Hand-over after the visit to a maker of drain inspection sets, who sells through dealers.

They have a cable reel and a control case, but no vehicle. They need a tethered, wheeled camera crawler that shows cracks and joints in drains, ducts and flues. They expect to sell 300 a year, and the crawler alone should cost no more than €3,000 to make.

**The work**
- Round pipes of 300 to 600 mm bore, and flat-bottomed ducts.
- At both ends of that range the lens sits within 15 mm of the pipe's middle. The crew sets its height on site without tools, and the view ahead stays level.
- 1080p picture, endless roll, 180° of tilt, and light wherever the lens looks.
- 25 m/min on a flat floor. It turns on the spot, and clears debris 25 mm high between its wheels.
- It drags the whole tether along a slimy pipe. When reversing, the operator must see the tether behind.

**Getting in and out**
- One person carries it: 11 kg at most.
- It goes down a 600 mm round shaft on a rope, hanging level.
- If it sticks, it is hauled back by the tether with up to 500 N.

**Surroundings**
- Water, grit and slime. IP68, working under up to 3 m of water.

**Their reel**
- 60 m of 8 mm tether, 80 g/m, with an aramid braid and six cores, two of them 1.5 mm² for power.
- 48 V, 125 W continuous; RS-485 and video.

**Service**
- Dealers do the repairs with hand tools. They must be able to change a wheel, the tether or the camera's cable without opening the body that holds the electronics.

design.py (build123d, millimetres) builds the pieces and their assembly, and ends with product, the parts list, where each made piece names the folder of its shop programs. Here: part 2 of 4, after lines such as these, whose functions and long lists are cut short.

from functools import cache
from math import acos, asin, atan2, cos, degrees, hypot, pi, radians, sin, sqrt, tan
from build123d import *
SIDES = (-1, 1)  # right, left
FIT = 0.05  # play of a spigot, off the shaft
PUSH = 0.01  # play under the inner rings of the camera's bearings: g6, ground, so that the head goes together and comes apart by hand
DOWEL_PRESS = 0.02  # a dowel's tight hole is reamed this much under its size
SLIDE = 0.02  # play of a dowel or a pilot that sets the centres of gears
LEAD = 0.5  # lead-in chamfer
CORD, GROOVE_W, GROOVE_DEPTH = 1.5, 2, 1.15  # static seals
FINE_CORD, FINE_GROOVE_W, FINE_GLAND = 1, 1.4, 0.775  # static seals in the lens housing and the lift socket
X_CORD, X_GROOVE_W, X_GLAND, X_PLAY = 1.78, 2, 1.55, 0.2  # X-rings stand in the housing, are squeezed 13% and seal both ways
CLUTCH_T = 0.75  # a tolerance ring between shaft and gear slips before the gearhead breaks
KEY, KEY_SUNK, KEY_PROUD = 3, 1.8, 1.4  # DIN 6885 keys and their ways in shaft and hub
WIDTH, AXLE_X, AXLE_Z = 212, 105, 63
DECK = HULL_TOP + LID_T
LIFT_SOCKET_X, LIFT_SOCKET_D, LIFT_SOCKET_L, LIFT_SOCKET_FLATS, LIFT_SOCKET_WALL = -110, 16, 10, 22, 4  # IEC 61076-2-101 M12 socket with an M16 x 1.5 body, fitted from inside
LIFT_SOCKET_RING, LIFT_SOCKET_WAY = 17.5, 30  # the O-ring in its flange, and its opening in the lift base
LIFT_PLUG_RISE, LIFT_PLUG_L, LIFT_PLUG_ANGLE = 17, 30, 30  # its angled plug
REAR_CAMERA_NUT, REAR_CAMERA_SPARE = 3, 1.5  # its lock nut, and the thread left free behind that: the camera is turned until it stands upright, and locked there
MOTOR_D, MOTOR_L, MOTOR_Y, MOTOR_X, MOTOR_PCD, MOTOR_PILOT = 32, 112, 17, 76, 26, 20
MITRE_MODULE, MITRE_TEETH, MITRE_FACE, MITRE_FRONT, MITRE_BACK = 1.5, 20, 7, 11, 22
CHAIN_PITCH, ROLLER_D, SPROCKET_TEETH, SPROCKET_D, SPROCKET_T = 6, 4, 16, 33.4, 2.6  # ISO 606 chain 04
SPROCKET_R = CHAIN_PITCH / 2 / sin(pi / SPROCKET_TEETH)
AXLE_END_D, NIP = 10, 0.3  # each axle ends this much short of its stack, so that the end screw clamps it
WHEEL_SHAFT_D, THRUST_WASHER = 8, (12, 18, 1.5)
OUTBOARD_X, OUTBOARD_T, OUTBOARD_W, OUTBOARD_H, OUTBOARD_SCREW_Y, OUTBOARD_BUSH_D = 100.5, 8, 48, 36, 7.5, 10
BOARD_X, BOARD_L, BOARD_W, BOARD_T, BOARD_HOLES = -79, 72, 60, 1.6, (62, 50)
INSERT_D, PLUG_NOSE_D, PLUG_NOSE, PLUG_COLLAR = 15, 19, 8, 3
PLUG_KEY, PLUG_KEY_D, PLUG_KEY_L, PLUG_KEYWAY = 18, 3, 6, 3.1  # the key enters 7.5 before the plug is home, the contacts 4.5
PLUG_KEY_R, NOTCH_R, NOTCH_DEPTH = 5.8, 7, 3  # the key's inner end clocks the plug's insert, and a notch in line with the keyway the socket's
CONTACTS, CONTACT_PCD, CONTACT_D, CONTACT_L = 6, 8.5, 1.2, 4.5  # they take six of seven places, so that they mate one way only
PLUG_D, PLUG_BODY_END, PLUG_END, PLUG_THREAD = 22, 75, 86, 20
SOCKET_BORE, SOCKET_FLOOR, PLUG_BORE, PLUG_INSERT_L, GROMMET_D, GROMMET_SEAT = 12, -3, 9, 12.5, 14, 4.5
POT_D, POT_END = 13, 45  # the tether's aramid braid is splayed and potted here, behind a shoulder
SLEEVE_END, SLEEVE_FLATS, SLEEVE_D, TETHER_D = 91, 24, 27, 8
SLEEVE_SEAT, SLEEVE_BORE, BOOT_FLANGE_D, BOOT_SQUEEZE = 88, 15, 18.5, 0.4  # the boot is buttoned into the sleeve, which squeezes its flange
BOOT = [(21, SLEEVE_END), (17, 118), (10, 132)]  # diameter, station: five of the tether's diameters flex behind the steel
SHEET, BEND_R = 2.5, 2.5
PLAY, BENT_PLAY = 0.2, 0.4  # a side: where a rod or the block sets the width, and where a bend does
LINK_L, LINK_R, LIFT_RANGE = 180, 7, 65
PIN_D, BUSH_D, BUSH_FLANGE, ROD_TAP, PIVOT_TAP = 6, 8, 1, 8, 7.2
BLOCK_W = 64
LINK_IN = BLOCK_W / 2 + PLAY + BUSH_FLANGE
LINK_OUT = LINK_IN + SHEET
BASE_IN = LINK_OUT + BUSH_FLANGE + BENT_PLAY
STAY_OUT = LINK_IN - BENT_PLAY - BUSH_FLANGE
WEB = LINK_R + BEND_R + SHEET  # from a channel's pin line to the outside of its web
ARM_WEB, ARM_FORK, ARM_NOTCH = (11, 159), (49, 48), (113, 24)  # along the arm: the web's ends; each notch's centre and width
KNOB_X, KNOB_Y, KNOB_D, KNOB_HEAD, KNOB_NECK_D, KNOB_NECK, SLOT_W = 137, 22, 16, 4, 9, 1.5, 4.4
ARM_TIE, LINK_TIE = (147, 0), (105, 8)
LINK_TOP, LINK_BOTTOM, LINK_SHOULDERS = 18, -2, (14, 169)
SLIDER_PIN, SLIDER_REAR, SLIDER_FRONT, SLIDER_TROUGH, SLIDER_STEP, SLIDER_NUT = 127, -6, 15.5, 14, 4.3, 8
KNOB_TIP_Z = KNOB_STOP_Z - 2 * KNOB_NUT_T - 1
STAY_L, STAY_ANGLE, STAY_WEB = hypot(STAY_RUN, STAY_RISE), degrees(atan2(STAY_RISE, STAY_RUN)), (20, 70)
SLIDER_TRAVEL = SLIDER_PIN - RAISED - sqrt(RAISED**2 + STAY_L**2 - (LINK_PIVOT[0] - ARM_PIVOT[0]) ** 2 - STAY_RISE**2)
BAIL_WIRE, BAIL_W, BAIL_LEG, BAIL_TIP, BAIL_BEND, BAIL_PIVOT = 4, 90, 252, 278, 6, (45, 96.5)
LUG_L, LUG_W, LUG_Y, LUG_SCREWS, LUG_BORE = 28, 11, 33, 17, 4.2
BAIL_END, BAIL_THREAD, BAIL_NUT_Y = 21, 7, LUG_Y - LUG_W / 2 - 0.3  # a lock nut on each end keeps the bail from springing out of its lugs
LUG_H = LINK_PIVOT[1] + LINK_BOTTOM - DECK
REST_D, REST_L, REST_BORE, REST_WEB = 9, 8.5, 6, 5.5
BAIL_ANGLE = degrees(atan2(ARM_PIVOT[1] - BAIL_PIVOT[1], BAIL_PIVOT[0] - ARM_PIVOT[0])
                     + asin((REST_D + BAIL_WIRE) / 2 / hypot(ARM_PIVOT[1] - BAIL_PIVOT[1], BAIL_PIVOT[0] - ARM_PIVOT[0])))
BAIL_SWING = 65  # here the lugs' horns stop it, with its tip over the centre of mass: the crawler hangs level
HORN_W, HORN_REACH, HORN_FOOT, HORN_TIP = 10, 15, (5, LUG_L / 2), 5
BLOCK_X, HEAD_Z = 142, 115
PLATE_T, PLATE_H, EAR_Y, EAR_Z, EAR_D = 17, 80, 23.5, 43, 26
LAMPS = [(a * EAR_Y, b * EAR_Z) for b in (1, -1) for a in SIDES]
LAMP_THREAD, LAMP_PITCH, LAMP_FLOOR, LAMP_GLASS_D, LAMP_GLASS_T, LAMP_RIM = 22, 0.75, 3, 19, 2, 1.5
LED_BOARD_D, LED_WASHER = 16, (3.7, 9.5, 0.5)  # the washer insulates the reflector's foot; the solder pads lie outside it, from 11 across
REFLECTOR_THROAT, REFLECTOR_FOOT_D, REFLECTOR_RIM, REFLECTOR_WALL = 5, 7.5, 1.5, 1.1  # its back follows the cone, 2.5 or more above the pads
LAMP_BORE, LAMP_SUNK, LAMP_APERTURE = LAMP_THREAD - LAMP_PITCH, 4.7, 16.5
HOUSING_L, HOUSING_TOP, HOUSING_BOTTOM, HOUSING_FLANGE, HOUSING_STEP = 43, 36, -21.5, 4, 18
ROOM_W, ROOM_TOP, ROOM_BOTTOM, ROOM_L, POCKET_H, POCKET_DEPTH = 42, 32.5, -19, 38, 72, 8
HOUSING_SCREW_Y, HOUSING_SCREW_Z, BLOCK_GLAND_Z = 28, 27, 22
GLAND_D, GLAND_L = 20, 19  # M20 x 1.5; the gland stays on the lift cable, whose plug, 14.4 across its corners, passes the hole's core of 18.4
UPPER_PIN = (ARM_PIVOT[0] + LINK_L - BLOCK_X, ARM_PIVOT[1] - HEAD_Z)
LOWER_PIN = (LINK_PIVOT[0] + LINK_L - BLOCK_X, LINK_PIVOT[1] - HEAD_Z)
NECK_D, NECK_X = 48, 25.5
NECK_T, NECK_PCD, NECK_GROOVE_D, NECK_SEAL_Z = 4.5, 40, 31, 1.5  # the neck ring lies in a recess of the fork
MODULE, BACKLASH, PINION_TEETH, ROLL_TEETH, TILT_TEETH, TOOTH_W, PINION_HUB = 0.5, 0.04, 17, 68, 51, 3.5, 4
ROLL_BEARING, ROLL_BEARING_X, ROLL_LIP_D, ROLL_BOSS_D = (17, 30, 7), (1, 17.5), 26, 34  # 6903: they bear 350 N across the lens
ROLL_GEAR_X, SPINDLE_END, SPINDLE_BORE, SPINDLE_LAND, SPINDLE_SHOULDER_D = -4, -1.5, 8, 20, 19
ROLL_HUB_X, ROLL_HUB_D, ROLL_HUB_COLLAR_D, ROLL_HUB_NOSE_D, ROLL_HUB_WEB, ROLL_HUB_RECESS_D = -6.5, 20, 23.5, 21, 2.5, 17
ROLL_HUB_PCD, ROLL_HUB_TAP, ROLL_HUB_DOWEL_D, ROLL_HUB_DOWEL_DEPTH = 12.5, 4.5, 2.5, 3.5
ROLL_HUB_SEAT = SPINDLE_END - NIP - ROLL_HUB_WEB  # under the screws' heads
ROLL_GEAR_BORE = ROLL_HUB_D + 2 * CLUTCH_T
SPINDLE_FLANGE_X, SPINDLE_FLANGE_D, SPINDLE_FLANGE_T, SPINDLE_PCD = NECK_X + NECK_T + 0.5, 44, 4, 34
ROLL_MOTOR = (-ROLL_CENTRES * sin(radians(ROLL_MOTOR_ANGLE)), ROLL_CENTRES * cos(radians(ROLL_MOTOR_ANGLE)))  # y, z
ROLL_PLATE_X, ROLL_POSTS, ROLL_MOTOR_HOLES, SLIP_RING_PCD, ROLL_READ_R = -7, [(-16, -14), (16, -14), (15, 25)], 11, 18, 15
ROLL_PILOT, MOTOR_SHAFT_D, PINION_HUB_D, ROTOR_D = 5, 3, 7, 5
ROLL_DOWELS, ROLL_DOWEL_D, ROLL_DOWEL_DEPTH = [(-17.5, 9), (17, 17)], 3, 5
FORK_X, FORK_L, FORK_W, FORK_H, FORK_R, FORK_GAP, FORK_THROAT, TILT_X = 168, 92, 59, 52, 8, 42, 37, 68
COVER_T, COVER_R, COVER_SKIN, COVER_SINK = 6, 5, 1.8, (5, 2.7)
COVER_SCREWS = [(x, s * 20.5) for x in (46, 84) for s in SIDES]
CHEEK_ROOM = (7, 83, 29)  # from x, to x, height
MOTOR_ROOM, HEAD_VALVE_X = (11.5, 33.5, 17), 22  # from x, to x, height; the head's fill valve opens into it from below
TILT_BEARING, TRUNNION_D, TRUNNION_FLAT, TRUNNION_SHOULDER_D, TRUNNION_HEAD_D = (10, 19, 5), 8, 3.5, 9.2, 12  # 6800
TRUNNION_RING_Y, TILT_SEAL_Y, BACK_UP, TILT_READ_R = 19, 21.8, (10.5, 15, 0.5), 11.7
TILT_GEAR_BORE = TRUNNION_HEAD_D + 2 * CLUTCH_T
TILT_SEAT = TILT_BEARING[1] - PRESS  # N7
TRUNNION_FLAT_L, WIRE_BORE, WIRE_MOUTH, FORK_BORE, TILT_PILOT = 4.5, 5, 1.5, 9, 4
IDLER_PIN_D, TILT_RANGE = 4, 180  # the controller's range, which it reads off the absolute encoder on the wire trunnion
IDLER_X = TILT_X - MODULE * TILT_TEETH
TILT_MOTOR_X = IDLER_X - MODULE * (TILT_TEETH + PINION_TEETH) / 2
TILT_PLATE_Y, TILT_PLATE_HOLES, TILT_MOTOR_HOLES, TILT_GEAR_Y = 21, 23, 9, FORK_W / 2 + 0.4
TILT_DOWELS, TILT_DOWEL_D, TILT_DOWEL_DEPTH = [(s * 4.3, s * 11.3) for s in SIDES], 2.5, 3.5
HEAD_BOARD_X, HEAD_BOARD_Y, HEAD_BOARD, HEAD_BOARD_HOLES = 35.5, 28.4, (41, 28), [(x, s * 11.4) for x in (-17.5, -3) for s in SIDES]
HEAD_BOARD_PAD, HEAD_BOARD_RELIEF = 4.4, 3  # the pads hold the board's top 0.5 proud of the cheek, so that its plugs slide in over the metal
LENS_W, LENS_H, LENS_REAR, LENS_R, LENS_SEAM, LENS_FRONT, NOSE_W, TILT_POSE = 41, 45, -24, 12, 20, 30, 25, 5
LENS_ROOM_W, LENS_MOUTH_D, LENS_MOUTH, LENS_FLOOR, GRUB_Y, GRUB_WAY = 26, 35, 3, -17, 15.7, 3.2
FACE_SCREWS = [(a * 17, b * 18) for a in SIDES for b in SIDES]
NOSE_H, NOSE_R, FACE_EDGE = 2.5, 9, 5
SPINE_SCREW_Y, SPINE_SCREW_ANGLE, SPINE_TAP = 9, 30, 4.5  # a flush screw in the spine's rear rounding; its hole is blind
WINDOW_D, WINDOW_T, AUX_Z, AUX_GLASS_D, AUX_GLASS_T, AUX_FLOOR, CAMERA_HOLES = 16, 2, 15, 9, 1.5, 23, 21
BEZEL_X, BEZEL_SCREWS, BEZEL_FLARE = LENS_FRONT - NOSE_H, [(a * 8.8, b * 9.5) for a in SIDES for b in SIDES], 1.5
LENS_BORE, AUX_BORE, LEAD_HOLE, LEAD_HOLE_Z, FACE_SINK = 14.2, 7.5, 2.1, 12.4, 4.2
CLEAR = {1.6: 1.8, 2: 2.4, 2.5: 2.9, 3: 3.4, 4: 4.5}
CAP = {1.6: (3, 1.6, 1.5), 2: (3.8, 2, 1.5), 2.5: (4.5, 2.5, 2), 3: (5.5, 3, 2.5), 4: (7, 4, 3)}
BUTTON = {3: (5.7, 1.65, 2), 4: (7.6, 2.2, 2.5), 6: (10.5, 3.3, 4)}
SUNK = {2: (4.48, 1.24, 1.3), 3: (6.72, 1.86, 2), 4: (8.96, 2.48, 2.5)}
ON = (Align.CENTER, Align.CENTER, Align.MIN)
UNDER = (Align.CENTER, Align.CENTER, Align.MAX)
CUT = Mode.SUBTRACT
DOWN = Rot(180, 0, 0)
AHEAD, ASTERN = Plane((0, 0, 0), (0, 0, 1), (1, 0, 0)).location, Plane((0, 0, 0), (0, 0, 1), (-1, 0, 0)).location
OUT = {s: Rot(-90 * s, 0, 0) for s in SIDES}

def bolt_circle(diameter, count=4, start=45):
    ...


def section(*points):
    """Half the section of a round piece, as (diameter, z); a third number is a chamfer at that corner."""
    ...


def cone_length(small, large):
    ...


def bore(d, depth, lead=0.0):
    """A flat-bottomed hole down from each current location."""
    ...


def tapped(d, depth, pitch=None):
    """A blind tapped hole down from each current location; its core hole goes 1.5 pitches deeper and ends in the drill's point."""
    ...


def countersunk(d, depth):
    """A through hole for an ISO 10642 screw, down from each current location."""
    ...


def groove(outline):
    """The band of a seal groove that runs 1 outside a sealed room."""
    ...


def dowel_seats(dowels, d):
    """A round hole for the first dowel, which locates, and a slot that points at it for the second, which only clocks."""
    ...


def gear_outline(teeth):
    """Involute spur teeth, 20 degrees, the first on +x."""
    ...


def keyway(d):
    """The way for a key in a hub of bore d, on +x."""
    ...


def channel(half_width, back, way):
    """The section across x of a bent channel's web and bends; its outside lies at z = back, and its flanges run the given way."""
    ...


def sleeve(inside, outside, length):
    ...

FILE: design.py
def arm_openings():
    """What is cut out of the arm's web: a notch for the cable at each end, and the thumb screws' slots."""
    with BuildSketch() as s:
        for (centre, width), way in ((ARM_FORK, -1), (ARM_NOTCH, 1)):
            with Locations((centre + way * 30, 0)):
                SlotCenterToCenter(60, width)
        with Locations([(KNOB_X - (SLIDER_TRAVEL - 1) / 2, side * KNOB_Y) for side in SIDES]):
            SlotOverall(SLIDER_TRAVEL + 5, SLOT_W)
    return s.sketch


def make_lift_arm():
    """Its origin lies on the rear pivot."""
    with BuildPart() as p:
        extrude(Pos(ARM_WEB[0], 0, 0) * channel(LINK_OUT, WEB, -1), ARM_WEB[1] - ARM_WEB[0], dir=(1, 0, 0))
        with BuildSketch(Plane.XZ.offset(LINK_IN), Plane.XZ.offset(-LINK_OUT)):
            with Locations((LINK_L / 2, 0)):
                SlotCenterToCenter(LINK_L, 2 * LINK_R)
            with Locations((0, 0), (LINK_L, 0)):
                Circle(BUSH_D / 2, mode=CUT)
            with Locations(ARM_TIE):
                Circle(CLEAR[3] / 2, mode=CUT)
        extrude(amount=SHEET)
        extrude(arm_openings(), WEB, mode=CUT)
    return p.part


def make_lower_link():
    """Lies flat; its origin is the rear pivot."""
    with BuildPart() as p:
        with BuildSketch() as s:
            Polygon((0, LINK_BOTTOM), (LINK_L, LINK_BOTTOM), (LINK_L + LINK_R * cos(radians(40)), LINK_R * sin(radians(40))), (LINK_SHOULDERS[1], LINK_TOP),
                    (LINK_SHOULDERS[0], LINK_TOP), (-LINK_R * cos(radians(55)), LINK_R * sin(radians(55))), align=None)
            fillet(s.vertices().group_by(Axis.Y)[-1], 4)
            with Locations((0, 0), (LINK_L, 0)):
                Circle(LINK_R)
            fillet(s.vertices().filter_by_position(Axis.Y, LINK_BOTTOM - 0.1, LINK_BOTTOM + 0.1), 3)
            with Locations((0, 0), (LINK_L, 0)):
                Circle(BUSH_D / 2, mode=CUT)
            with Locations(LINK_TIE):
                Circle(CLEAR[3] / 2, mode=CUT)
        extrude(amount=SHEET)
    return p.part


def make_stay():
    with BuildPart() as p:
        extrude(Pos(STAY_WEB[0], 0, 0) * channel(STAY_OUT, -WEB, 1), STAY_WEB[1] - STAY_WEB[0], dir=(1, 0, 0))
        with BuildSketch(Plane.XZ.offset(STAY_OUT - SHEET), Plane.XZ.offset(-STAY_OUT)):
            with Locations((STAY_L / 2, 0)):
                SlotCenterToCenter(STAY_L, 2 * LINK_R)
            with Locations((0, 0), (STAY_L, 0)):
                Circle(BUSH_D / 2, mode=CUT)
        extrude(amount=SHEET)
    return p.part


def make_slider():
    """Its origin lies on the stay's pin; the cable runs over the pin, through its trough."""
    half, top = STAY_OUT - SHEET - BENT_PLAY, WEB - SHEET
    with BuildPart() as p:
        with Locations(((SLIDER_REAR + SLIDER_FRONT) / 2, 0, top)):
            Box(SLIDER_FRONT - SLIDER_REAR, 2 * half, top - SLIDER_REAR, align=UNDER)
            Box(SLIDER_FRONT - SLIDER_REAR, SLIDER_TROUGH, top + PIN_D / 2 + 0.2, align=UNDER, mode=CUT)
        with Locations((SLIDER_STEP, 0, top - SLIDER_NUT)):  # room for the knobs' nuts
            Box(SLIDER_FRONT, 2 * half, top - SLIDER_REAR, align=(Align.MIN, Align.CENTER, Align.MAX), mode=CUT)
        with Locations([(KNOB_X - SLIDER_PIN, s * KNOB_Y, top) for s in SIDES]):  # M4
            bore(4, SLIDER_NUT)
        with Locations([Pos(0, s * half, 0) * OUT[s] for s in SIDES]):
            bore(PIN_D, half, 0.3)
    return p.part


def make_slider_pin():
    """Joins the stay to the slider, and is shut in between the arm's flanges."""
    half, d = STAY_OUT + BUSH_FLANGE, PIN_D - FIT
    with BuildPart() as p:
        revolve(section((0, -half), (d, -half, LEAD), (d, half, LEAD), (0, half)), Axis.Z)
    return p.part


def make_thumb_screw():
    top = KNOB_NECK + KNOB_HEAD
    with BuildPart() as p:
        revolve(section((0, KNOB_TIP_Z), (4, KNOB_TIP_Z, LEAD), (4, 0), (KNOB_NECK_D, 0), (KNOB_NECK_D, KNOB_NECK), (KNOB_D, KNOB_NECK, LEAD), (KNOB_D, top, 0.8), (0, top)), Axis.Z)  # M4, head knurled
    return p.part


def cross_rod(half):
    with BuildPart() as p:
        revolve(section((0, -half), (PIN_D, -half, 0.4), (PIN_D, half, 0.4), (0, half)), Axis.Z)
        with Locations(Pos(0, 0, half), Pos(0, 0, -half) * DOWN):
            tapped(3, ROD_TAP)
    return p.part


def make_pivot_shaft():
    return cross_rod(BASE_IN)


def make_tie_rod():
    return cross_rod(LINK_IN)


def bail_corners():
    return [(0, -BAIL_END), (0, -BAIL_W / 2), (-BAIL_LEG, -BAIL_W / 2), (-BAIL_TIP, 0), (-BAIL_LEG, BAIL_W / 2), (0, BAIL_W / 2), (0, BAIL_END)]


def make_bail():
    """Lies flat; its ends point inward along y, and are threaded M4."""
    with BuildPart() as p:
        with BuildLine() as path:
            FilletPolyline(*bail_corners(), radius=BAIL_BEND)
        with BuildSketch(Plane(path.line @ 0, z_dir=path.line % 0)):
            Circle(BAIL_WIRE / 2)
        sweep()
    return p.part


def bail_lug(side):
    """Holds one end of the bail, whose leg meets the horn when the rope lifts it; the folded lift lies on its top."""
    eye, lean = BAIL_PIVOT[1] - DECK, radians(BAIL_ANGLE + BAIL_SWING)
    x, z = BAIL_WIRE / 2 * sin(lean) - HORN_REACH * cos(lean), eye + BAIL_WIRE / 2 * cos(lean) + HORN_REACH * sin(lean)
    with BuildPart() as p:
        Box(LUG_L, LUG_W, LUG_H, align=ON)
        with BuildSketch(Plane.XZ.offset(-side * LUG_W / 2)):
            Polygon((HORN_FOOT[0], 0), (HORN_FOOT[1], 0), (HORN_FOOT[1], LUG_H), (x + HORN_TIP, z), (x, z), align=None)
        extrude(amount=-side * HORN_W)
        with Locations([(a * LUG_SCREWS / 2, 0, LUG_H) for a in SIDES]):
            countersunk(4, LUG_H)
        with Locations(Pos(0, side * LUG_W / 2, eye) * OUT[side]):
            bore(LUG_BORE, LUG_W, 0.3)
    return p.part


def make_bail_lug():
    return bail_lug(-1)


def make_left_bail_lug():
    return bail_lug(1)


def make_bail_rest():
    with BuildPart() as p:
        revolve(section((CLEAR[3], 0), (REST_D, 0), (REST_D, REST_L, LEAD), (REST_BORE, REST_L), (REST_BORE, REST_WEB), (CLEAR[3], REST_WEB)), Axis.Z)
    return p.part


# ---------------------------------------------------------------- lamp block

def housing_screws():
    return [(s * HOUSING_SCREW_Y, b * HOUSING_SCREW_Z) for b in (1, -1) for s in SIDES]


@cache
def plate_pocket():
    """Outline of the pocket in the lamp plate's back; its corners open into the four lamp bores."""
    with BuildSketch() as s:
        RectangleRounded(ROOM_W, POCKET_H, 4)
    return s.sketch


def make_lamp_plate():
    with BuildPart() as p:
        with BuildSketch(Plane.YZ) as s:
            Rectangle(BLOCK_W, PLATE_H)
            with Locations([Location(lamp, -90 if lamp[1] > 0 else 90) for lamp in LAMPS]):
                Circle(EAR_D / 2)
            fillet(s.vertices(), 8)
        extrude(amount=PLATE_T)
        with Locations(AHEAD):
            Cylinder(NECK_D / 2, NECK_X, align=ON)
        with BuildSketch(Plane.YZ):
            add(plate_pocket())
            Circle(ROLL_BOSS_D / 2, mode=CUT)
        extrude(amount=POCKET_DEPTH, mode=CUT)
        extrude(Plane.YZ * groove(plate_pocket()), GROOVE_DEPTH, dir=(1, 0, 0), mode=CUT)
        with Locations([Pos(PLATE_T, y, z) * AHEAD for y, z in LAMPS]):
            bore(LAMP_BORE, PLATE_T - LAMP_FLOOR)
            bore(LAMP_THREAD, LAMP_SUNK)  # M22 x 0.75
        with Locations(Pos(NECK_X, 0, 0) * AHEAD):
            bore(ROLL_BEARING[1], NECK_X - ROLL_BEARING_X[0], 0.3)
            bore(ROLL_LIP_D, NECK_X)
            with Locations(bolt_circle(NECK_PCD, start=0)):
                tapped(3, 6.3)
        with Locations([Pos(0, y, z) * ASTERN for y, z in housing_screws()]):
            tapped(3, 8)
        with Locations([Pos(0, s * HOUSING_SCREW_Y, 0) * ASTERN for s in SIDES]):
            bore(3 - DOWEL_PRESS, 4)
        with Locations([Pos(POCKET_DEPTH, y, z) * ASTERN for y, z in ROLL_POSTS]):
            tapped(2.5, 5)
        with Locations([Pos(POCKET_DEPTH, y, z) * ASTERN for y, z in ROLL_DOWELS]):
            bore(ROLL_DOWEL_D - DOWEL_PRESS, ROLL_DOWEL_DEPTH)
        with Locations([Pos(LOWER_PIN[0], s * BLOCK_W / 2, LOWER_PIN[1]) * OUT[s] for s in SIDES]):
            tapped(4, PIVOT_TAP)
    return p.part


def make_roll_housing():
    with BuildPart() as p:
        with BuildSketch(Plane.YZ) as s:
            with Locations((0, (HOUSING_TOP + HOUSING_BOTTOM) / 2)):
                Rectangle(BLOCK_W, HOUSING_TOP - HOUSING_BOTTOM)
            fillet(s.vertices().group_by(Axis.Y)[-1], 9)
            fillet(s.vertices().group_by(Axis.Y)[0], 3)
        extrude(amount=-HOUSING_L)
        with BuildSketch(Plane.YZ):
            RectangleRounded(BLOCK_W, PLATE_H, 9)
        extrude(amount=-HOUSING_FLANGE)
        with BuildSketch(Plane.YZ.offset(-HOUSING_STEP)):  # a rebate at each upper corner, for the screws
            with Locations([(side * (HOUSING_SCREW_Y + 6), HOUSING_SCREW_Z + 6) for side in SIDES]):
                RectangleRounded(20, 20, 4.5)
        extrude(amount=HOUSING_STEP - HOUSING_L, mode=CUT)
        with BuildSketch(Plane.YZ):
            with Locations((0, (ROOM_TOP + ROOM_BOTTOM) / 2)):
                RectangleRounded(ROOM_W, ROOM_TOP - ROOM_BOTTOM, 5.5)
        extrude(amount=-ROOM_L, mode=CUT)
        with Locations([Pos(0, y, z) * AHEAD for y, z in housing_screws()]):
            bore(CLEAR[3], HOUSING_STEP)
        with Locations([Pos(0, s * HOUSING_SCREW_Y, 0) * AHEAD for s in SIDES]):
            bore(3 + FIT, 5, 0.3)
        with Locations(Pos(-HOUSING_L, 0, BLOCK_GLAND_Z) * ASTERN):
            bore(GLAND_D, HOUSING_L - ROOM_L)
        with Locations([Pos(UPPER_PIN[0], s * BLOCK_W / 2, UPPER_PIN[1]) * OUT[s] for s in SIDES]):
            tapped(4, PIVOT_TAP)
    return p.part


def make_reflector():
    """Stands on an insulating washer round its LED, and carries the glass; z = 0 lies on the lamp plate's face."""
    foot, top, plug = LAMP_FLOOR + BOARD_T + LED_WASHER[2] - PLATE_T, -LAMP_SUNK - LAMP_GLASS_T, LAMP_BORE - 2 * FIT
    throat = foot + 0.8
    rise = (top - throat) / (LAMP_APERTURE - REFLECTOR_THROAT)  # of the cone, for each millimetre of diameter
    heel, shoulder = throat - REFLECTOR_WALL + rise * (REFLECTOR_FOOT_D - REFLECTOR_THROAT), LAMP_APERTURE - (REFLECTOR_RIM - REFLECTOR_WALL) / rise
    with BuildPart() as p:
        revolve(section((REFLECTOR_THROAT, foot), (REFLECTOR_FOOT_D, foot), (REFLECTOR_FOOT_D, heel), (shoulder, top - REFLECTOR_RIM), (plug, top - REFLECTOR_RIM), (plug, top),
                        (LAMP_APERTURE, top), (REFLECTOR_THROAT, throat)), Axis.Z)
    return p.part


def make_lamp_bezel():
    """Screws the glass down on the reflector, and shuts the O-ring in round the glass's edge; z = 0 lies on the lamp plate's face."""
    nose, relief, flange = LAMP_BORE - 2 * FIT, LAMP_THREAD - 1.2, 2 * FIT
    with BuildPart() as p:
        revolve(section((LAMP_APERTURE, -LAMP_SUNK), (nose, -LAMP_SUNK), (nose, 1.2 - LAMP_SUNK), (LAMP_THREAD, 1.6 - LAMP_SUNK), (LAMP_THREAD, -1),  # M22 x 0.75
                        (relief, -1), (relief, flange), (EAR_D - 1, flange), (EAR_D - 1, LAMP_RIM, LEAD), (21, LAMP_RIM), (18.5, flange)), Axis.Z)
        with Locations((0, 0, LAMP_RIM)):  # slots for a key
            Box(EAR_D, 2, 0.6, align=UNDER, mode=CUT)
    return p.part


def make_neck_ring():
    """Clamps the roll bearings and carries the spindle's X-ring; z = 0 lies on the face of the lamp plate's neck."""
    spigot, deep = ROLL_BEARING[1] - FIT, ROLL_BEARING_X[1] + ROLL_BEARING[2] - NECK_X
    inside, outside, way, gland = NECK_GROOVE_D, NECK_GROOVE_D + 2 * GROOVE_W, SPINDLE_LAND + X_PLAY, SPINDLE_LAND + 2 * X_GLAND
    with BuildPart() as p:
        revolve(section((ROLL_LIP_D, deep), (spigot, deep, 0.3), (spigot, 0), (inside, 0), (inside, GROOVE_DEPTH), (outside, GROOVE_DEPTH), (outside, 0),
                        (NECK_D, 0), (NECK_D, NECK_T, 0.3), (way, NECK_T, 0.3), (way, NECK_SEAL_Z + X_GROOVE_W), (gland, NECK_SEAL_Z + X_GROOVE_W),
                        (gland, NECK_SEAL_Z), (way, NECK_SEAL_Z), (way, 0), (ROLL_LIP_D, 0)), Axis.Z)
        with Locations([(x, y, NECK_T) for x, y in bolt_circle(NECK_PCD, start=0)]):
            countersunk(3, NECK_T)
    return p.part


def make_roll_spacer():
    return sleeve(ROLL_LIP_D, ROLL_BEARING[1] - 0.1, ROLL_BEARING_X[1] - ROLL_BEARING_X[0] - ROLL_BEARING[2])


def make_spindle_spacer():
    return sleeve(ROLL_BEARING[0] + 0.1, 21, ROLL_BEARING_X[1] - ROLL_BEARING_X[0] - ROLL_BEARING[2])


def hub_screws():
    return bolt_circle(ROLL_HUB_PCD, 3, 0)


def hub_dowel():
    return bolt_circle(ROLL_HUB_PCD, 1, 60)[0]


def make_spindle():
    journal, flange = ROLL_BEARING[0] - PUSH, SPINDLE_FLANGE_D - FIT
    collar, end = ROLL_BEARING_X[1] + ROLL_BEARING[2], SPINDLE_FLANGE_X + SPINDLE_FLANGE_T
    with BuildPart() as p:
        revolve(section(
            (SPINDLE_BORE, SPINDLE_END, LEAD), (journal, SPINDLE_END, LEAD),
            (journal, collar), (SPINDLE_SHOULDER_D, collar), (SPINDLE_LAND, collar + cone_length(SPINDLE_SHOULDER_D, SPINDLE_LAND)), (SPINDLE_LAND, SPINDLE_FLANGE_X),
            (flange, SPINDLE_FLANGE_X, LEAD), (flange, end, 0.3), (SPINDLE_BORE, end, LEAD)), Axis.Z)
        with Locations([Pos(x, y, SPINDLE_FLANGE_X) * DOWN for x, y in bolt_circle(SPINDLE_PCD)]):
            countersunk(3, SPINDLE_FLANGE_T)
        with Locations([Pos(x, y, SPINDLE_END) * DOWN for x, y in hub_screws()]):
            tapped(2, ROLL_HUB_TAP)
        with Locations(Pos(*hub_dowel(), SPINDLE_END) * DOWN):
            bore(ROLL_HUB_DOWEL_D - DOWEL_PRESS, ROLL_HUB_DOWEL_DEPTH)
    return p.part


def make_roll_hub():
    """Caps the spindle and clamps the bearings' inner rings. Three screws free it with gear, clutch and magnet ring on it, and the head then pulls out
    and bares its X-ring; the dowel keeps the encoder's zero."""
    pilot, floor, nose, collar = ROLL_BEARING[0] + SLIDE, SPINDLE_END - NIP, ROLL_BEARING_X[0], ROLL_GEAR_X + TOOTH_W
    with BuildPart() as p:
        revolve(section(
            (SPINDLE_BORE, ROLL_HUB_SEAT, 0.3), (ROLL_HUB_RECESS_D, ROLL_HUB_SEAT), (ROLL_HUB_RECESS_D, ROLL_HUB_X), (ROLL_HUB_D, ROLL_HUB_X, 0.3), (ROLL_HUB_D, collar),
            (ROLL_HUB_COLLAR_D, collar), (ROLL_HUB_COLLAR_D, nose - LEAD), (ROLL_HUB_NOSE_D, nose - LEAD), (ROLL_HUB_NOSE_D, nose),
            (pilot, nose, 0.3), (pilot, floor), (SPINDLE_BORE, floor)), Axis.Z)
        with Locations([(x, y, floor) for x, y in hub_screws()]):
            bore(CLEAR[2], ROLL_HUB_WEB)
        with Locations((*hub_dowel(), floor)):
            bore(ROLL_HUB_DOWEL_D + SLIDE, ROLL_HUB_WEB)
    return p.part


def make_roll_gear():
    """Lies against the roll hub's collar."""
    with BuildPart() as p:
        extrude(gear_outline(ROLL_TEETH), TOOTH_W)
        with Locations((0, 0, TOOTH_W)):
            bore(ROLL_GEAR_BORE, TOOTH_W, 0.3)
    return p.part


def make_pinion():
    with BuildPart() as p:
        extrude(gear_outline(PINION_TEETH), TOOTH_W)
        Cylinder(PINION_HUB_D / 2, TOOTH_W + PINION_HUB, align=ON)
        with Locations((0, 0, TOOTH_W + PINION_HUB)):
            bore(MOTOR_SHAFT_D, TOOTH_W + PINION_HUB)
        with Locations(Pos(PINION_HUB_D / 2, 0, TOOTH_W + PINION_HUB / 2) * AHEAD):  # M2 for the set screw
            bore(2, PINION_HUB_D / 2)
    return p.part


def make_roll_plate():
    """Carries the roll motor and the slip ring; it lies flat, with x along the product's y."""
    with BuildPart() as p:
        with BuildSketch():
            with Locations((0, 6)):
                RectangleRounded(ROOM_W - 1, 49, 5.5)
            with Locations((1, ROOM_TOP - 1)):  # ways for the lamps' leads
                SlotOverall(16, 11, mode=CUT)
            with Locations((ROOM_W / 2, 4), (-ROOM_W / 2, -3)):
                SlotOverall(12, 9, rotation=90, mode=CUT)
            Circle(SPINDLE_BORE / 2, mode=CUT)
            add(dowel_seats(ROLL_DOWELS, ROLL_DOWEL_D), mode=CUT)
            with Locations(bolt_circle(SLIP_RING_PCD, 3, 30)):  # M2
                Circle(1, mode=CUT)
            with Locations(ROLL_POSTS):
                Circle(CLEAR[2.5] / 2, mode=CUT)
            with Locations(ROLL_MOTOR):
                Circle(ROLL_PILOT / 2, mode=CUT)
                with GridLocations(0, ROLL_MOTOR_HOLES, 1, 2):
                    Circle(CLEAR[2] / 2, mode=CUT)
        extrude(amount=SHEET)
    return p.part


# ---------------------------------------------------------------- camera head

@cache
def cheek_outline():
    with BuildSketch() as s:
        Rectangle(FORK_L, FORK_H, align=(Align.MIN, Align.CENTER))
        fillet(s.vertices().group_by(Axis.X)[-1], FORK_R)
    return s.sketch


@cache
def cheek_room():
    """The sealed room under each cheek cover."""
    start, end, height = CHEEK_ROOM
    with BuildSketch() as s:
        with Locations(((start + end) / 2, 0)):
            Rectangle(end - start, height)
        fillet(s.vertices().group_by(Axis.X)[-1], 13)
        fillet(s.vertices().group_by(Axis.X)[0], 3.5)
    return s.sketch


def make_fork():
    half, pilot = FORK_W / 2, SPINDLE_FLANGE_X + SPINDLE_FLANGE_T + BLOCK_X - FORK_X
    start, end, height = MOTOR_ROOM
    cheeks = [Pos(0, s * half, 0) * OUT[s] for s in SIDES]
    board_end = HEAD_BOARD_X + HEAD_BOARD[0] / 2 + 0.5
    with BuildPart() as p:
        extrude(Plane.XZ * cheek_outline(), half, both=True)
        with Locations((FORK_THROAT, 0, 0)):
            Box(FORK_L, FORK_GAP, FORK_H, align=(Align.MIN, Align.CENTER, Align.CENTER), mode=CUT)
        for cheek in cheeks:
            extrude(cheek * groove(cheek_room()), GROOVE_DEPTH, both=True, mode=CUT)
        with BuildSketch(Plane.XZ):  # the tilt motor's room
            with Locations(((start + end) / 2, 0)):
                RectangleRounded(end - start, height, 5.5)
        extrude(amount=half, both=True, mode=CUT)
        with BuildSketch(Plane.XZ.offset(TILT_PLATE_Y)):  # the seat of its plate
            with Locations((TILT_MOTOR_X, 0)):
                RectangleRounded(15, CHEEK_ROOM[2], 3.5)
        extrude(amount=half, mode=CUT)
        with BuildSketch(Plane.XZ.offset(-HEAD_BOARD_Y)) as seat:  # the head board's seat
            with Locations(((CHEEK_ROOM[0] + board_end) / 2, 0)):
                RectangleRounded(board_end - CHEEK_ROOM[0], CHEEK_ROOM[2], 3.5)
        extrude(amount=-half, mode=CUT)
        with BuildSketch(Plane.XZ.offset(-HEAD_BOARD_Y)) as relief:  # the board stands on four pads, clear of the metal
            add(seat.sketch_local)
            with Locations([(HEAD_BOARD_X + x, z * (1 + HEAD_BOARD_PAD / abs(z))) for x, z in HEAD_BOARD_HOLES]):
                SlotCenterToCenter(2 * HEAD_BOARD_PAD, HEAD_BOARD_PAD, rotation=90, mode=CUT)
            fillet(relief.vertices().filter_by(lambda v: abs(v.Y) > CHEEK_ROOM[2] / 2 - 0.1 and CHEEK_ROOM[0] + 5 < v.X < board_end - 5), 2.5)
        extrude(amount=HEAD_BOARD_RELIEF, mode=CUT)
        with Locations([cheek * Pos(TILT_X, 0, 0) for cheek in cheeks]):
            bore(TILT_SEAT, TILT_BEARING[2], 0.3)
            bore(BACK_UP[1] + 2 * FIT, half - TILT_SEAL_Y - X_GROOVE_W)
            bore(TILT_BEARING[0] + 2 * X_GLAND, half - TILT_SEAL_Y)
            bore(TILT_BEARING[0] + X_PLAY, half)
        with Locations([cheek * Pos(x, z, 0) for cheek in cheeks for x, z in COVER_SCREWS]):
            tapped(2.5, 5.6)
        with Locations(cheeks[0] * Pos(IDLER_X, 0, 0)):
            bore(IDLER_PIN_D - DOWEL_PRESS, 6)
        with Locations([Pos(TILT_MOTOR_X, -TILT_PLATE_Y, s * TILT_PLATE_HOLES / 2) * OUT[-1] for s in SIDES]):
            tapped(2, 5)
        with Locations([Pos(TILT_MOTOR_X, -TILT_PLATE_Y, 0) * OUT[-1] * Pos(x, y, 0) for x, y in TILT_DOWELS]):
            bore(TILT_DOWEL_D - DOWEL_PRESS, TILT_DOWEL_DEPTH)
        with Locations(Pos(HEAD_VALVE_X, 0, -FORK_H / 2) * DOWN):  # M8 x 1 for the head's fill valve
            bore(8, 10)
            bore(7, FORK_H / 2)
        with Locations([Pos(HEAD_BOARD_X + x, HEAD_BOARD_Y, z) * OUT[1] for x, z in HEAD_BOARD_HOLES]):
            tapped(2, 5.2)
        with Locations(ASTERN):  # the spindle's seat
            bore(NECK_D + 1, pilot - SPINDLE_FLANGE_T)
            with Locations((0, 0, SPINDLE_FLANGE_T - pilot)):
                bore(SPINDLE_FLANGE_D, SPINDLE_FLANGE_T, 0.3)
            bore(14, pilot + GROOVE_DEPTH)
            bore(FORK_BORE, start + 2)
            with Locations([(x, y, -pilot) for x, y in bolt_circle(SPINDLE_PCD)]):
                tapped(3, 7)
    return p.part


def make_cheek_cover():
    """Lies on its sealing face; one piece serves both cheeks."""
    with BuildPart() as p:
        extrude(cheek_outline(), COVER_T)
        fillet(p.edges().group_by(Axis.Z)[-1].sort_by(Axis.X)[1:], COVER_R)
        extrude(cheek_room(), COVER_T - COVER_SKIN, mode=CUT)
        with Locations([(x, y, COVER_T) for x, y in COVER_SCREWS]):
            bore(CLEAR[2.5], COVER_T)
            bore(*COVER_SINK)
    return p.part


def make_tilt_plate():
    with BuildPart() as p:
        with BuildSketch():
            RectangleRounded(14, CHEEK_ROOM[2] - 0.6, 3.5)
            Circle(TILT_PILOT / 2, mode=CUT)
            with GridLocations(0, TILT_MOTOR_HOLES, 1, 2):
                Circle(CLEAR[1.6] / 2, mode=CUT)
            with GridLocations(0, TILT_PLATE_HOLES, 1, 2):
                Circle(CLEAR[2] / 2, mode=CUT)
            add(dowel_seats(TILT_DOWELS, TILT_DOWEL_D), mode=CUT)
        extrude(amount=SHEET)
    return p.part


def make_idler():
    rise = TILT_GEAR_Y - FORK_W / 2 - 0.1
    with BuildPart() as p:
        extrude(gear_outline(TILT_TEETH), TOOTH_W)
        Cylinder(4, rise, align=UNDER)
        Cylinder((IDLER_PIN_D + FIT) / 2, 2 * TOOTH_W, mode=CUT)
    return p.part


def make_tilt_gear():
    with BuildPart() as p:
        extrude(gear_outline(TILT_TEETH), TOOTH_W)
        with Locations(DOWN):
            bore(TILT_GEAR_BORE, TOOTH_W, 0.3)
    return p.part


def trunnion(inside, top, mouth=()):
    """z is the distance from the head's centre plane. The shank, with its O-ring, is slim enough to pass the bearing and the X-ring untouched."""
    seat, journal, shoulder, root = TRUNNION_D - 0.03, TILT_BEARING[0] - PUSH, LENS_W / 2, TRUNNION_D - 2 * FINE_GLAND  # the journal's size is that over its chrome
    groove_from, groove_to, start = TRUNNION_RING_Y - FINE_GROOVE_W / 2, TRUNNION_RING_Y + FINE_GROOVE_W / 2, LENS_ROOM_W / 2
    with BuildPart() as p:
        revolve(section((inside, start), (seat, start, LEAD), (seat, groove_from), (root, groove_from), (root, groove_to), (seat, groove_to), (seat, shoulder),
                        (TRUNNION_SHOULDER_D, shoulder), (journal, shoulder + cone_length(TRUNNION_SHOULDER_D, journal)), (journal, FORK_W / 2),
                        (TRUNNION_HEAD_D, FORK_W / 2), (TRUNNION_HEAD_D, top, 0.3), (inside, top, *mouth)), Axis.Z)
        with Locations((TRUNNION_FLAT, 0, start)):  # a flat for the set screw
            Box(2, TRUNNION_D, TRUNNION_FLAT_L, align=(Align.MIN, Align.CENTER, Align.MIN), mode=CUT)
    return p.part


def make_gear_trunnion():
    return trunnion(0, TILT_GEAR_Y + TOOTH_W)


def make_wire_trunnion():
    return trunnion(WIRE_BORE, TILT_GEAR_Y + 1.5, [WIRE_MOUTH])

def spine_screw():
    return Pos(LENS_REAR + LENS_R, SPINE_SCREW_Y, LENS_H / 2 - LENS_R) * Rot(0, -SPINE_SCREW_ANGLE, 0) * Pos(0, 0, LENS_R)


def make_lens_housing():
    mouth = Pos(LENS_SEAM, 0, 0) * AHEAD
    with BuildPart() as p:
        with BuildSketch(Plane.XZ) as s:
            with Locations(((LENS_REAR + LENS_SEAM) / 2, 0)):
                Rectangle(LENS_SEAM - LENS_REAR, LENS_H)
            fillet(s.vertices().group_by(Axis.X)[0], LENS_R)
        extrude(amount=LENS_W / 2, both=True)
        for side in SIDES:  # a shallow step along each side leaves a raised spine
            with BuildSketch(Plane.XZ.offset(side * NOSE_W / 2)):
                with Locations(((LENS_REAR + LENS_SEAM) / 2, 0)):
                    Rectangle(LENS_SEAM - LENS_REAR, LENS_H)
                with BuildSketch(mode=CUT) as flank:
                    with Locations(((LENS_REAR + 1 + LENS_SEAM) / 2, 0)):
                        Rectangle(LENS_SEAM - LENS_REAR - 1, LENS_H - 2)
                    fillet(flank.vertices().group_by(Axis.X)[0], LENS_R - 1)
            extrude(amount=side * LENS_W, mode=CUT)
        with BuildSketch(Plane.YZ.offset(LENS_SEAM)):
            RectangleRounded(LENS_ROOM_W, 30, 7)
        extrude(amount=LENS_FLOOR - LENS_SEAM, mode=CUT)
        with Locations(mouth):
            bore(LENS_MOUTH_D, LENS_MOUTH)
            bore(LENS_MOUTH_D + 3.8, GROOVE_DEPTH)
            with Locations([(0, s * GRUB_Y) for s in SIDES]):  # M3 for the trunnions' set screws
                bore(GRUB_WAY, 10)
                bore(3, LENS_SEAM)
        with Locations([Pos(LENS_SEAM, y, z) * AHEAD for y, z in FACE_SCREWS]):
            tapped(2, 5)
        with Locations([Pos(0, s * LENS_W / 2, 0) * OUT[s] for s in SIDES]):
            bore(TRUNNION_D, (LENS_W - LENS_ROOM_W) / 2, 0.3)
        with Locations(spine_screw()):
            tapped(2, SPINE_TAP)
            Cone(1, SUNK[2][0] / 2, SUNK[2][1], align=UNDER, mode=CUT)
    return p.part


def make_lens_face():
    """Each glass lies on a ledge, with an O-ring round its edge."""
    with BuildPart() as p:
        with BuildSketch(Plane.YZ.offset(LENS_SEAM)):
            Rectangle(LENS_W, LENS_H - 2)
        extrude(amount=BEZEL_X - LENS_SEAM)
        chamfer(p.edges().group_by(Axis.X)[-1].filter_by(Axis.Z), FACE_EDGE)
        with Locations(Pos(LENS_SEAM, 0, 0) * AHEAD):
            Cylinder((LENS_MOUTH_D - FIT) / 2, LENS_MOUTH - 0.5, align=UNDER)
        with Locations(Pos(BEZEL_X, 0, 0) * AHEAD):
            bore(WINDOW_D + 2 * FINE_GLAND, WINDOW_T, 0.2)
            bore(LENS_BORE, BEZEL_X)
            with Locations([(s * AUX_Z, 0) for s in SIDES]):
                bore(AUX_GLASS_D + 2 * FINE_GLAND, AUX_GLASS_T, 0.2)
                bore(AUX_BORE, BEZEL_X - AUX_FLOOR)
            with Locations([(s * LEAD_HOLE_Z, 0) for s in SIDES]):
                bore(LEAD_HOLE, BEZEL_X)
        with Locations([Pos(BEZEL_X, y, z) * AHEAD for y, z in BEZEL_SCREWS]):
            tapped(2, 4.2)
        with Locations([Pos(BEZEL_X, y, z) * AHEAD for y, z in FACE_SCREWS]):
            bore(CLEAR[2], BEZEL_X - LENS_SEAM)
            bore(FACE_SINK, BEZEL_X - LENS_SEAM - 2)
        with Locations([Pos(LENS_SEAM - LENS_MOUTH + 0.5, s * CAMERA_HOLES / 2, 0) * ASTERN for s in SIDES]):
            tapped(2, 4.8)
    return p.part


def make_lens_bezel():
    """The raised nose of the lens face; it holds the window and both lamp glasses down."""
    with BuildPart() as p:
        with BuildSketch(Plane.YZ.offset(BEZEL_X)):
            RectangleRounded(NOSE_W, LENS_H - 2, NOSE_R)
        extrude(amount=NOSE_H)
        with Locations(Pos(LENS_FRONT, 0, 0) * AHEAD):
            bore(LENS_BORE, NOSE_H, BEZEL_FLARE)
            with Locations([(s * AUX_Z, 0) for s in SIDES]):
                bore(AUX_BORE, NOSE_H, BEZEL_FLARE)
        with Locations([Pos(LENS_FRONT, y, z) * AHEAD for y, z in BEZEL_SCREWS]):
            countersunk(2, NOSE_H)
    return p.part


def make_head_board():
    with BuildPart() as p:
        with BuildSketch():
            RectangleRounded(*HEAD_BOARD, 3.5)
            with Locations(HEAD_BOARD_HOLES):
                Circle(1.1, mode=CUT)
        extrude(amount=BOARD_T)
    return p.part


# ---------------------------------------------------------------- bought parts

def round_part(*points):
    with BuildPart() as p:
        revolve(section(*points), Axis.Z)
    return p.part


def screw(d, length, head, key):
    """A socket screw with the given outline of its head, as (diameter, z) from the shank outward and up."""
    top = head[-1][1]
    with BuildPart() as p:
        revolve(section((0, -length), (d, -length, 0.12 * d), *head, (0, top)), Axis.Z)
        with BuildSketch(Plane.XY.offset(top)):
            RegularPolygon(key / 2, 6, major_radius=False)
        extrude(amount=-0.55 * min(top - head[0][1] or d, d), mode=CUT)
    return p.part


@cache
def cap_screw(d, length):
    across, high, key = CAP[d]
    return screw(d, length, [(d, 0), (across, 0), (across, high, 0.1 * d)], key)


@cache
def button_screw(d, length):
    across, high, key = BUTTON[d]
    with BuildPart() as p:
        add(screw(d, length, [(d, 0), (0.45 * across, high)], key))
        with BuildSketch(Plane.XZ):
            with BuildLine():
                Polyline((0.225 * across, high), (0.225 * across, 0), (across / 2, 0), (across / 2, 0.15 * high))
                RadiusArc((across / 2, 0.15 * high), (0.225 * across, high), -0.55 * across)
            make_face()
        revolve(axis=Axis.Z)
    return p.part


@cache
def sunk_screw(d, length):
    across, high, key = SUNK[d]
    return screw(d, length, [(d, -high), (across, 0)], key)


@cache
def set_screw(d, length):
    return screw(d, length, [(d, 0)], 0.47 * d)


def lock_nut():
    with BuildPart() as p:
        revolve(section((4, 0), (6.6, 0), (6.6, 5, LEAD), (4, 5)), Axis.Z)
        with BuildSketch():
            RegularPolygon(3.5, 6, major_radius=False)
            Circle(2, mode=CUT)
        extrude(amount=3.2)
    return p.part


def thin_nut(d, across, high):
    with BuildPart() as p:
        with BuildSketch():
            RegularPolygon(across / 2, 6, major_radius=False)
            Circle(d / 2, mode=CUT)
        extrude(amount=high)
        revolve(section((0, 0), (1.16 * across, 0, 0.08 * across), (1.16 * across, high, 0.08 * across), (0, high)), Axis.Z, mode=Mode.INTERSECT)
    return p.part


def shoulder_screw():
    return screw(4, 6, [(4, 0), (PIN_D - 0.02, 0), (PIN_D - 0.02, 4), (9, 4), (9, 7, 0.4)], 3)


@cache
def dowel(d, length):
    return round_part((0, 0), (d, 0, 0.1 * d), (d, length, 0.1 * d), (0, length))


@cache
def ring(inside, outside, length):
    return round_part((inside, 0), (outside, 0), (outside, length), (inside, length))


@cache
def inner_ring(d, outside, width):  # balls, cage and shields are left out
    shoulder = d + 0.32 * (outside - d)
    return round_part((d, 0, 0.3), (shoulder, 0), (shoulder, width), (d, width, 0.3))


@cache
def outer_ring(d, outside, width):
    inside = d + 0.32 * (outside - d) + 0.5
    return round_part((inside, 0), (outside, 0, 0.3), (outside, width, 0.3), (inside, width))


@cache
def lip_seal(d, outside, width):
    mid, rim = (d + outside) / 2, outside + 0.2
    return round_part((d, 0.5), (mid - 1, 0.5), (mid - 1, width - 1.2), (outside - 2, width - 1.2), (outside - 2, 0), (rim, 0, 0.3), (rim, width, 0.3),
                      (d, width), (d, width - 0.6), (d + 1, width / 2), (d, 1.3))


@cache
def o_ring(inside, cord=CORD):
    with BuildPart() as p:
        Torus((inside + cord) / 2, cord / 2)
    return p.part


@cache
def x_ring(shaft):  # its four lobes are drawn as corners
    mid, outside, lobe, waist = shaft + X_CORD, shaft + 2 * X_CORD, 0.6, 0.2
    return round_part((shaft, 0, 0.1), (mid, waist), (outside, 0, 0.1), (outside, lobe), (outside - 2 * waist, X_CORD / 2), (outside, X_CORD - lobe),
                      (outside, X_CORD, 0.1), (mid, X_CORD - waist), (shaft, X_CORD, 0.1), (shaft, X_CORD - lobe), (shaft + 2 * waist, X_CORD / 2), (shaft, lobe))


@cache
def split_ring(inside, outside, length, slit):
    with BuildPart() as p:
        add(ring(inside, outside, length))
        Box(outside, slit, length, align=(Align.MAX, Align.CENTER, Align.MIN), mode=CUT)
    return p.part


def tolerance_ring(shaft):  # the waves of its strip are not drawn
    return split_ring(shaft - 0.03, shaft + 2 * CLUTCH_T + 0.03, TOOTH_W, 1)


def contacts():
    """The place in line with the key stays blank."""
    return bolt_circle(CONTACT_PCD, CONTACTS + 1, 0)[1:]


def socket_insert():
    """The crawler's dead side has the pins; they stand deep in the socket, and a rib lies in its notch."""
    with BuildPart() as p:
        Cylinder((INSERT_D - FIT) / 2, PLUG_NOSE - SOCKET_FLOOR, align=UNDER)
        with Locations((NOTCH_R, 0, -0.5)):
            Cylinder((PLUG_KEY_D - FIT) / 2, NOTCH_DEPTH - NIP, align=UNDER)
        with Locations(contacts()):
            Cylinder(CONTACT_D / 2, CONTACT_L, align=ON)
        chamfer(p.edges().group_by(Axis.Z)[-1], 0.3)
    return p.part


def plug_insert():
    """The tether's live side has the sockets, which no finger reaches; its slot slides over the key."""
    with BuildPart() as p:
        Cylinder((INSERT_D - FIT) / 2, PLUG_INSERT_L, align=ON)
        with Locations((PLUG_KEY_R - 2 * FIT, 0, PLUG_KEY - PLUG_NOSE - PLUG_KEY_D / 2 - NIP)):
            Box(INSERT_D, PLUG_KEY_D + FIT, PLUG_INSERT_L, align=(Align.MIN, Align.CENTER, Align.MIN), mode=CUT)
        with Locations([Pos(x, y, 0) * DOWN for x, y in contacts()]):
            bore(CONTACT_D + FIT, CONTACT_L + 0.5, 0.3)
    return p.part


def tether_seal():
    """Seal, flange, neck and boot are one moulding."""
    start, neck, flange = PLUG_END - GROMMET_SEAT, SLEEVE_BORE - PLAY, SLEEVE_SEAT + BOOT_SQUEEZE
    return round_part((TETHER_D, start), (GROMMET_D, start), (GROMMET_D, PLUG_END), (BOOT_FLANGE_D, PLUG_END), (BOOT_FLANGE_D, flange), (neck, flange), (neck, SLEEVE_END),
                      *BOOT, (TETHER_D, BOOT[-1][1]))


def potting():
    """Resin fills the plug shell round the tether, from the contact insert back to the seal."""
    start, end = PLUG_NOSE + PLUG_INSERT_L, PLUG_END - GROMMET_SEAT
    return round_part((TETHER_D, start), (POT_D - FIT, start), (POT_D - FIT, POT_END), (PLUG_BORE - FIT, POT_END), (PLUG_BORE - FIT, end), (TETHER_D, end))


def cord_seal(room):
    """An endless cord in the groove round a room."""
    path = room.face().outer_wire().offset_2d(1 + GROOVE_W / 2)
    with BuildPart() as p:
        with BuildSketch(Plane(path @ 0, z_dir=path % 0)):
            Circle(CORD / 2)
        sweep(path=path)
    return p.part


@cache
def circlip(inside, outside, thick):
    with BuildPart() as p:
        with BuildSketch():
            Circle(outside / 2)
            Circle(inside / 2, mode=CUT)
            Rectangle(outside, 4, align=(Align.MAX, Align.CENTER), mode=CUT)
        extrude(amount=thick)
    return p.part


@cache
def parallel_key(length):
    with BuildPart() as p:
        with BuildSketch(Plane.YZ):
            SlotOverall(length, KEY, rotation=90)
        extrude(amount=KEY)
    return p.part


@cache
def standoff(d, across, length, stud):
    with BuildPart() as p:
        with BuildSketch():
            RegularPolygon(across / 2, 6, major_radius=False)
        extrude(amount=length)
        Cylinder(d / 2, stud, align=UNDER)
        with Locations((0, 0, length)):
            bore(d, 8)
    return p.part


@cache
def hexagon_fitting(d, thread, across, nut, dome, length, hole):
    """A gland, lamp or valve: a thread below z = 0, then a hexagon and a dome."""
    with BuildPart() as p:
        revolve(section((hole, -thread), (d, -thread, LEAD), (d, 0), (dome, 0), (dome, length, 1.5), (hole, length)), Axis.Z)
        with BuildSketch():
            RegularPolygon(across / 2, 6, major_radius=False)
            Circle(dome / 2 - 1, mode=CUT)
        extrude(amount=nut)
    return p.part


def rear_camera():
    """A threaded barrel that stands in the hull below z = 0, and a head clear of the lock nut."""
    head = REAR_CAMERA_NUT + REAR_CAMERA_SPARE
    return round_part((0, -7), (12, -7, LEAD), (12, head), (14, head), (14, 16, 1.5), (0, 16))


def lift_socket():  # its contacts are not drawn
    """z = 0 lies on the sealing face of its flange."""
    with BuildPart() as p:
        revolve(section((0, -5.5), (12, -5.5), (12, 0), (LIFT_SOCKET_D, 0), (LIFT_SOCKET_D, LIFT_SOCKET_L, LEAD), (12, LIFT_SOCKET_L), (12, 2), (0, 2)), Axis.Z)
        with BuildSketch():
            RegularPolygon(LIFT_SOCKET_FLATS / 2, 6, major_radius=False, rotation=30)
        extrude(amount=-4)
        with BuildSketch():
            Circle((LIFT_SOCKET_RING + FINE_CORD + FINE_GROOVE_W) / 2)
            Circle((LIFT_SOCKET_RING + FINE_CORD - FINE_GROOVE_W) / 2, mode=CUT)
        extrude(amount=-FINE_GLAND, mode=CUT)
    return p.part


def lift_plug():  # its coupling screw is drawn as part of it
    """z = 0 lies on the socket's face; the cable leaves along x."""
    with BuildPart() as p:
        revolve(section((0, -6), (12, -6, LEAD), (12, 0), (14.5, 0), (14.5, 9, LEAD), (13, 9), (13, LIFT_PLUG_RISE + 6.5, 2), (0, LIFT_PLUG_RISE + 6.5)), Axis.Z)
        with Locations(Pos(0, 0, LIFT_PLUG_RISE) * AHEAD):
            Cone(6, 4.5, LIFT_PLUG_L, align=ON)
    return p.part


def mitre_gear(d):
    """A straight mitre gear with its apex at the origin and its first tooth on +x."""
    pitch = MITRE_MODULE * MITRE_TEETH / 2
    toe = 1 - MITRE_FACE / (pitch * sqrt(2))
    heel = lambda height: Vector(pitch + height / sqrt(2), 0, pitch - height / sqrt(2))
    quarter, slope = pi * MITRE_MODULE / 4 + 0.08, tan(radians(20))
    flank = [(-1.25 * MITRE_MODULE, quarter - 0.85 * MITRE_MODULE * slope), (0, quarter), (1.2 * MITRE_MODULE, quarter + 1.75 * MITRE_MODULE * slope)]
    gap = [heel(h) + Vector(0, w, 0) for h, w in flank] + [heel(h) - Vector(0, w, 0) for h, w in flank[::-1]]
    cutter = Solid.make_loft([Wire.make_polygon([corner * size for corner in gap]) for size in (toe - 0.08, 1.08)], ruled=True)
    tip, back = heel(MITRE_MODULE), heel(-2.2 * MITRE_MODULE)
    with BuildPart() as p:
        revolve(section((d, MITRE_FRONT), (2 * (2 * pitch * toe - MITRE_FRONT), MITRE_FRONT), (2 * tip.X * toe, tip.Z * toe), (2 * tip.X, tip.Z), (2 * back.X, back.Z),
                        (18, back.Z), (18, MITRE_BACK), (d, MITRE_BACK)), Axis.Z)
        with PolarLocations(0, MITRE_TEETH, 180 / MITRE_TEETH):
            add(cutter, mode=CUT)
        extrude(keyway(d), MITRE_BACK, mode=CUT)
        if d < AXLE_END_D:
            with Locations(Pos(9, 0, MITRE_BACK - 2.3) * AHEAD):
                bore(3, 9)
    return p.part


def chain():  # links, pins and rollers are drawn as one piece
    """A closed roller chain round both sprockets, in the plane z = 0."""
    arc = [(SPROCKET_R * sin(2 * pi * k / SPROCKET_TEETH), SPROCKET_R * cos(2 * pi * k / SPROCKET_TEETH)) for k in range(SPROCKET_TEETH // 2)]
    half = [(-AXLE_X + k * CHAIN_PITCH, SPROCKET_R) for k in range(2 * AXLE_X // CHAIN_PITCH)] + [(AXLE_X + x, y) for x, y in arc]
    pins = half + [(-x, -y) for x, y in half]
    with BuildPart() as p:
        with BuildSketch(Plane.XY.offset(1.4), Plane.XY.offset(-3.3)):
            SlotCenterToCenter(2 * AXLE_X, 2 * SPROCKET_R + 3.4)
            SlotCenterToCenter(2 * AXLE_X, 2 * SPROCKET_R - 3.8, mode=CUT)
            with Locations(pins):
                Circle(2.5)
        extrude(amount=1.9)
        with Locations(pins):
            Cylinder(ROLLER_D / 2, 2.8)
    return p.part


def gearmotor(outline, shaft, pilot, holes, thread):
    """The case of a gearmotor, behind z = 0: its outline, its pilot (diameter, height) and its tapped face holes."""
    with BuildPart() as p:
        add(outline)
        Cylinder(pilot[0] / 2, pilot[1], align=ON)
        with Locations((0, 0, pilot[1])):
            bore(shaft + 0.1, pilot[1] + 3)
        with Locations(holes):
            bore(thread, 2.2 * thread)
    return p.part


def wheel_motor():
    case = round_part((0, -MOTOR_L), (MOTOR_D, -MOTOR_L, 1), (MOTOR_D, -46), (MOTOR_D - 2, -46), (MOTOR_D - 2, -44), (MOTOR_D, -44), (MOTOR_D, 0, LEAD), (0, 0))
    return gearmotor(case, WHEEL_SHAFT_D, (MOTOR_PILOT - FIT, 2), bolt_circle(MOTOR_PCD), 3)


def wheel_motor_shaft():  # the key that comes with it is drawn as part of it
    end = OUTBOARD_X + OUTBOARD_T / 2 - MOTOR_X
    with BuildPart() as p:
        revolve(section((0, -2.9), (WHEEL_SHAFT_D, -2.9), (WHEEL_SHAFT_D, end, LEAD), (0, end)), Axis.Z)
        with Locations((3, 0, AXLE_X - MOTOR_X - MITRE_FRONT - 6)):
            Box(2 + 2 * (KEY - KEY_SUNK), KEY, 10)
    return p.part


def roll_motor():
    case = round_part((0, -27), (15.5, -27, 1), (15.5, -12), (16, -12), (16, 0, 0.3), (0, 0))
    return gearmotor(case, 3, (ROLL_PILOT - SLIDE, 1), [(s * ROLL_MOTOR_HOLES / 2, 0) for s in SIDES], 2)
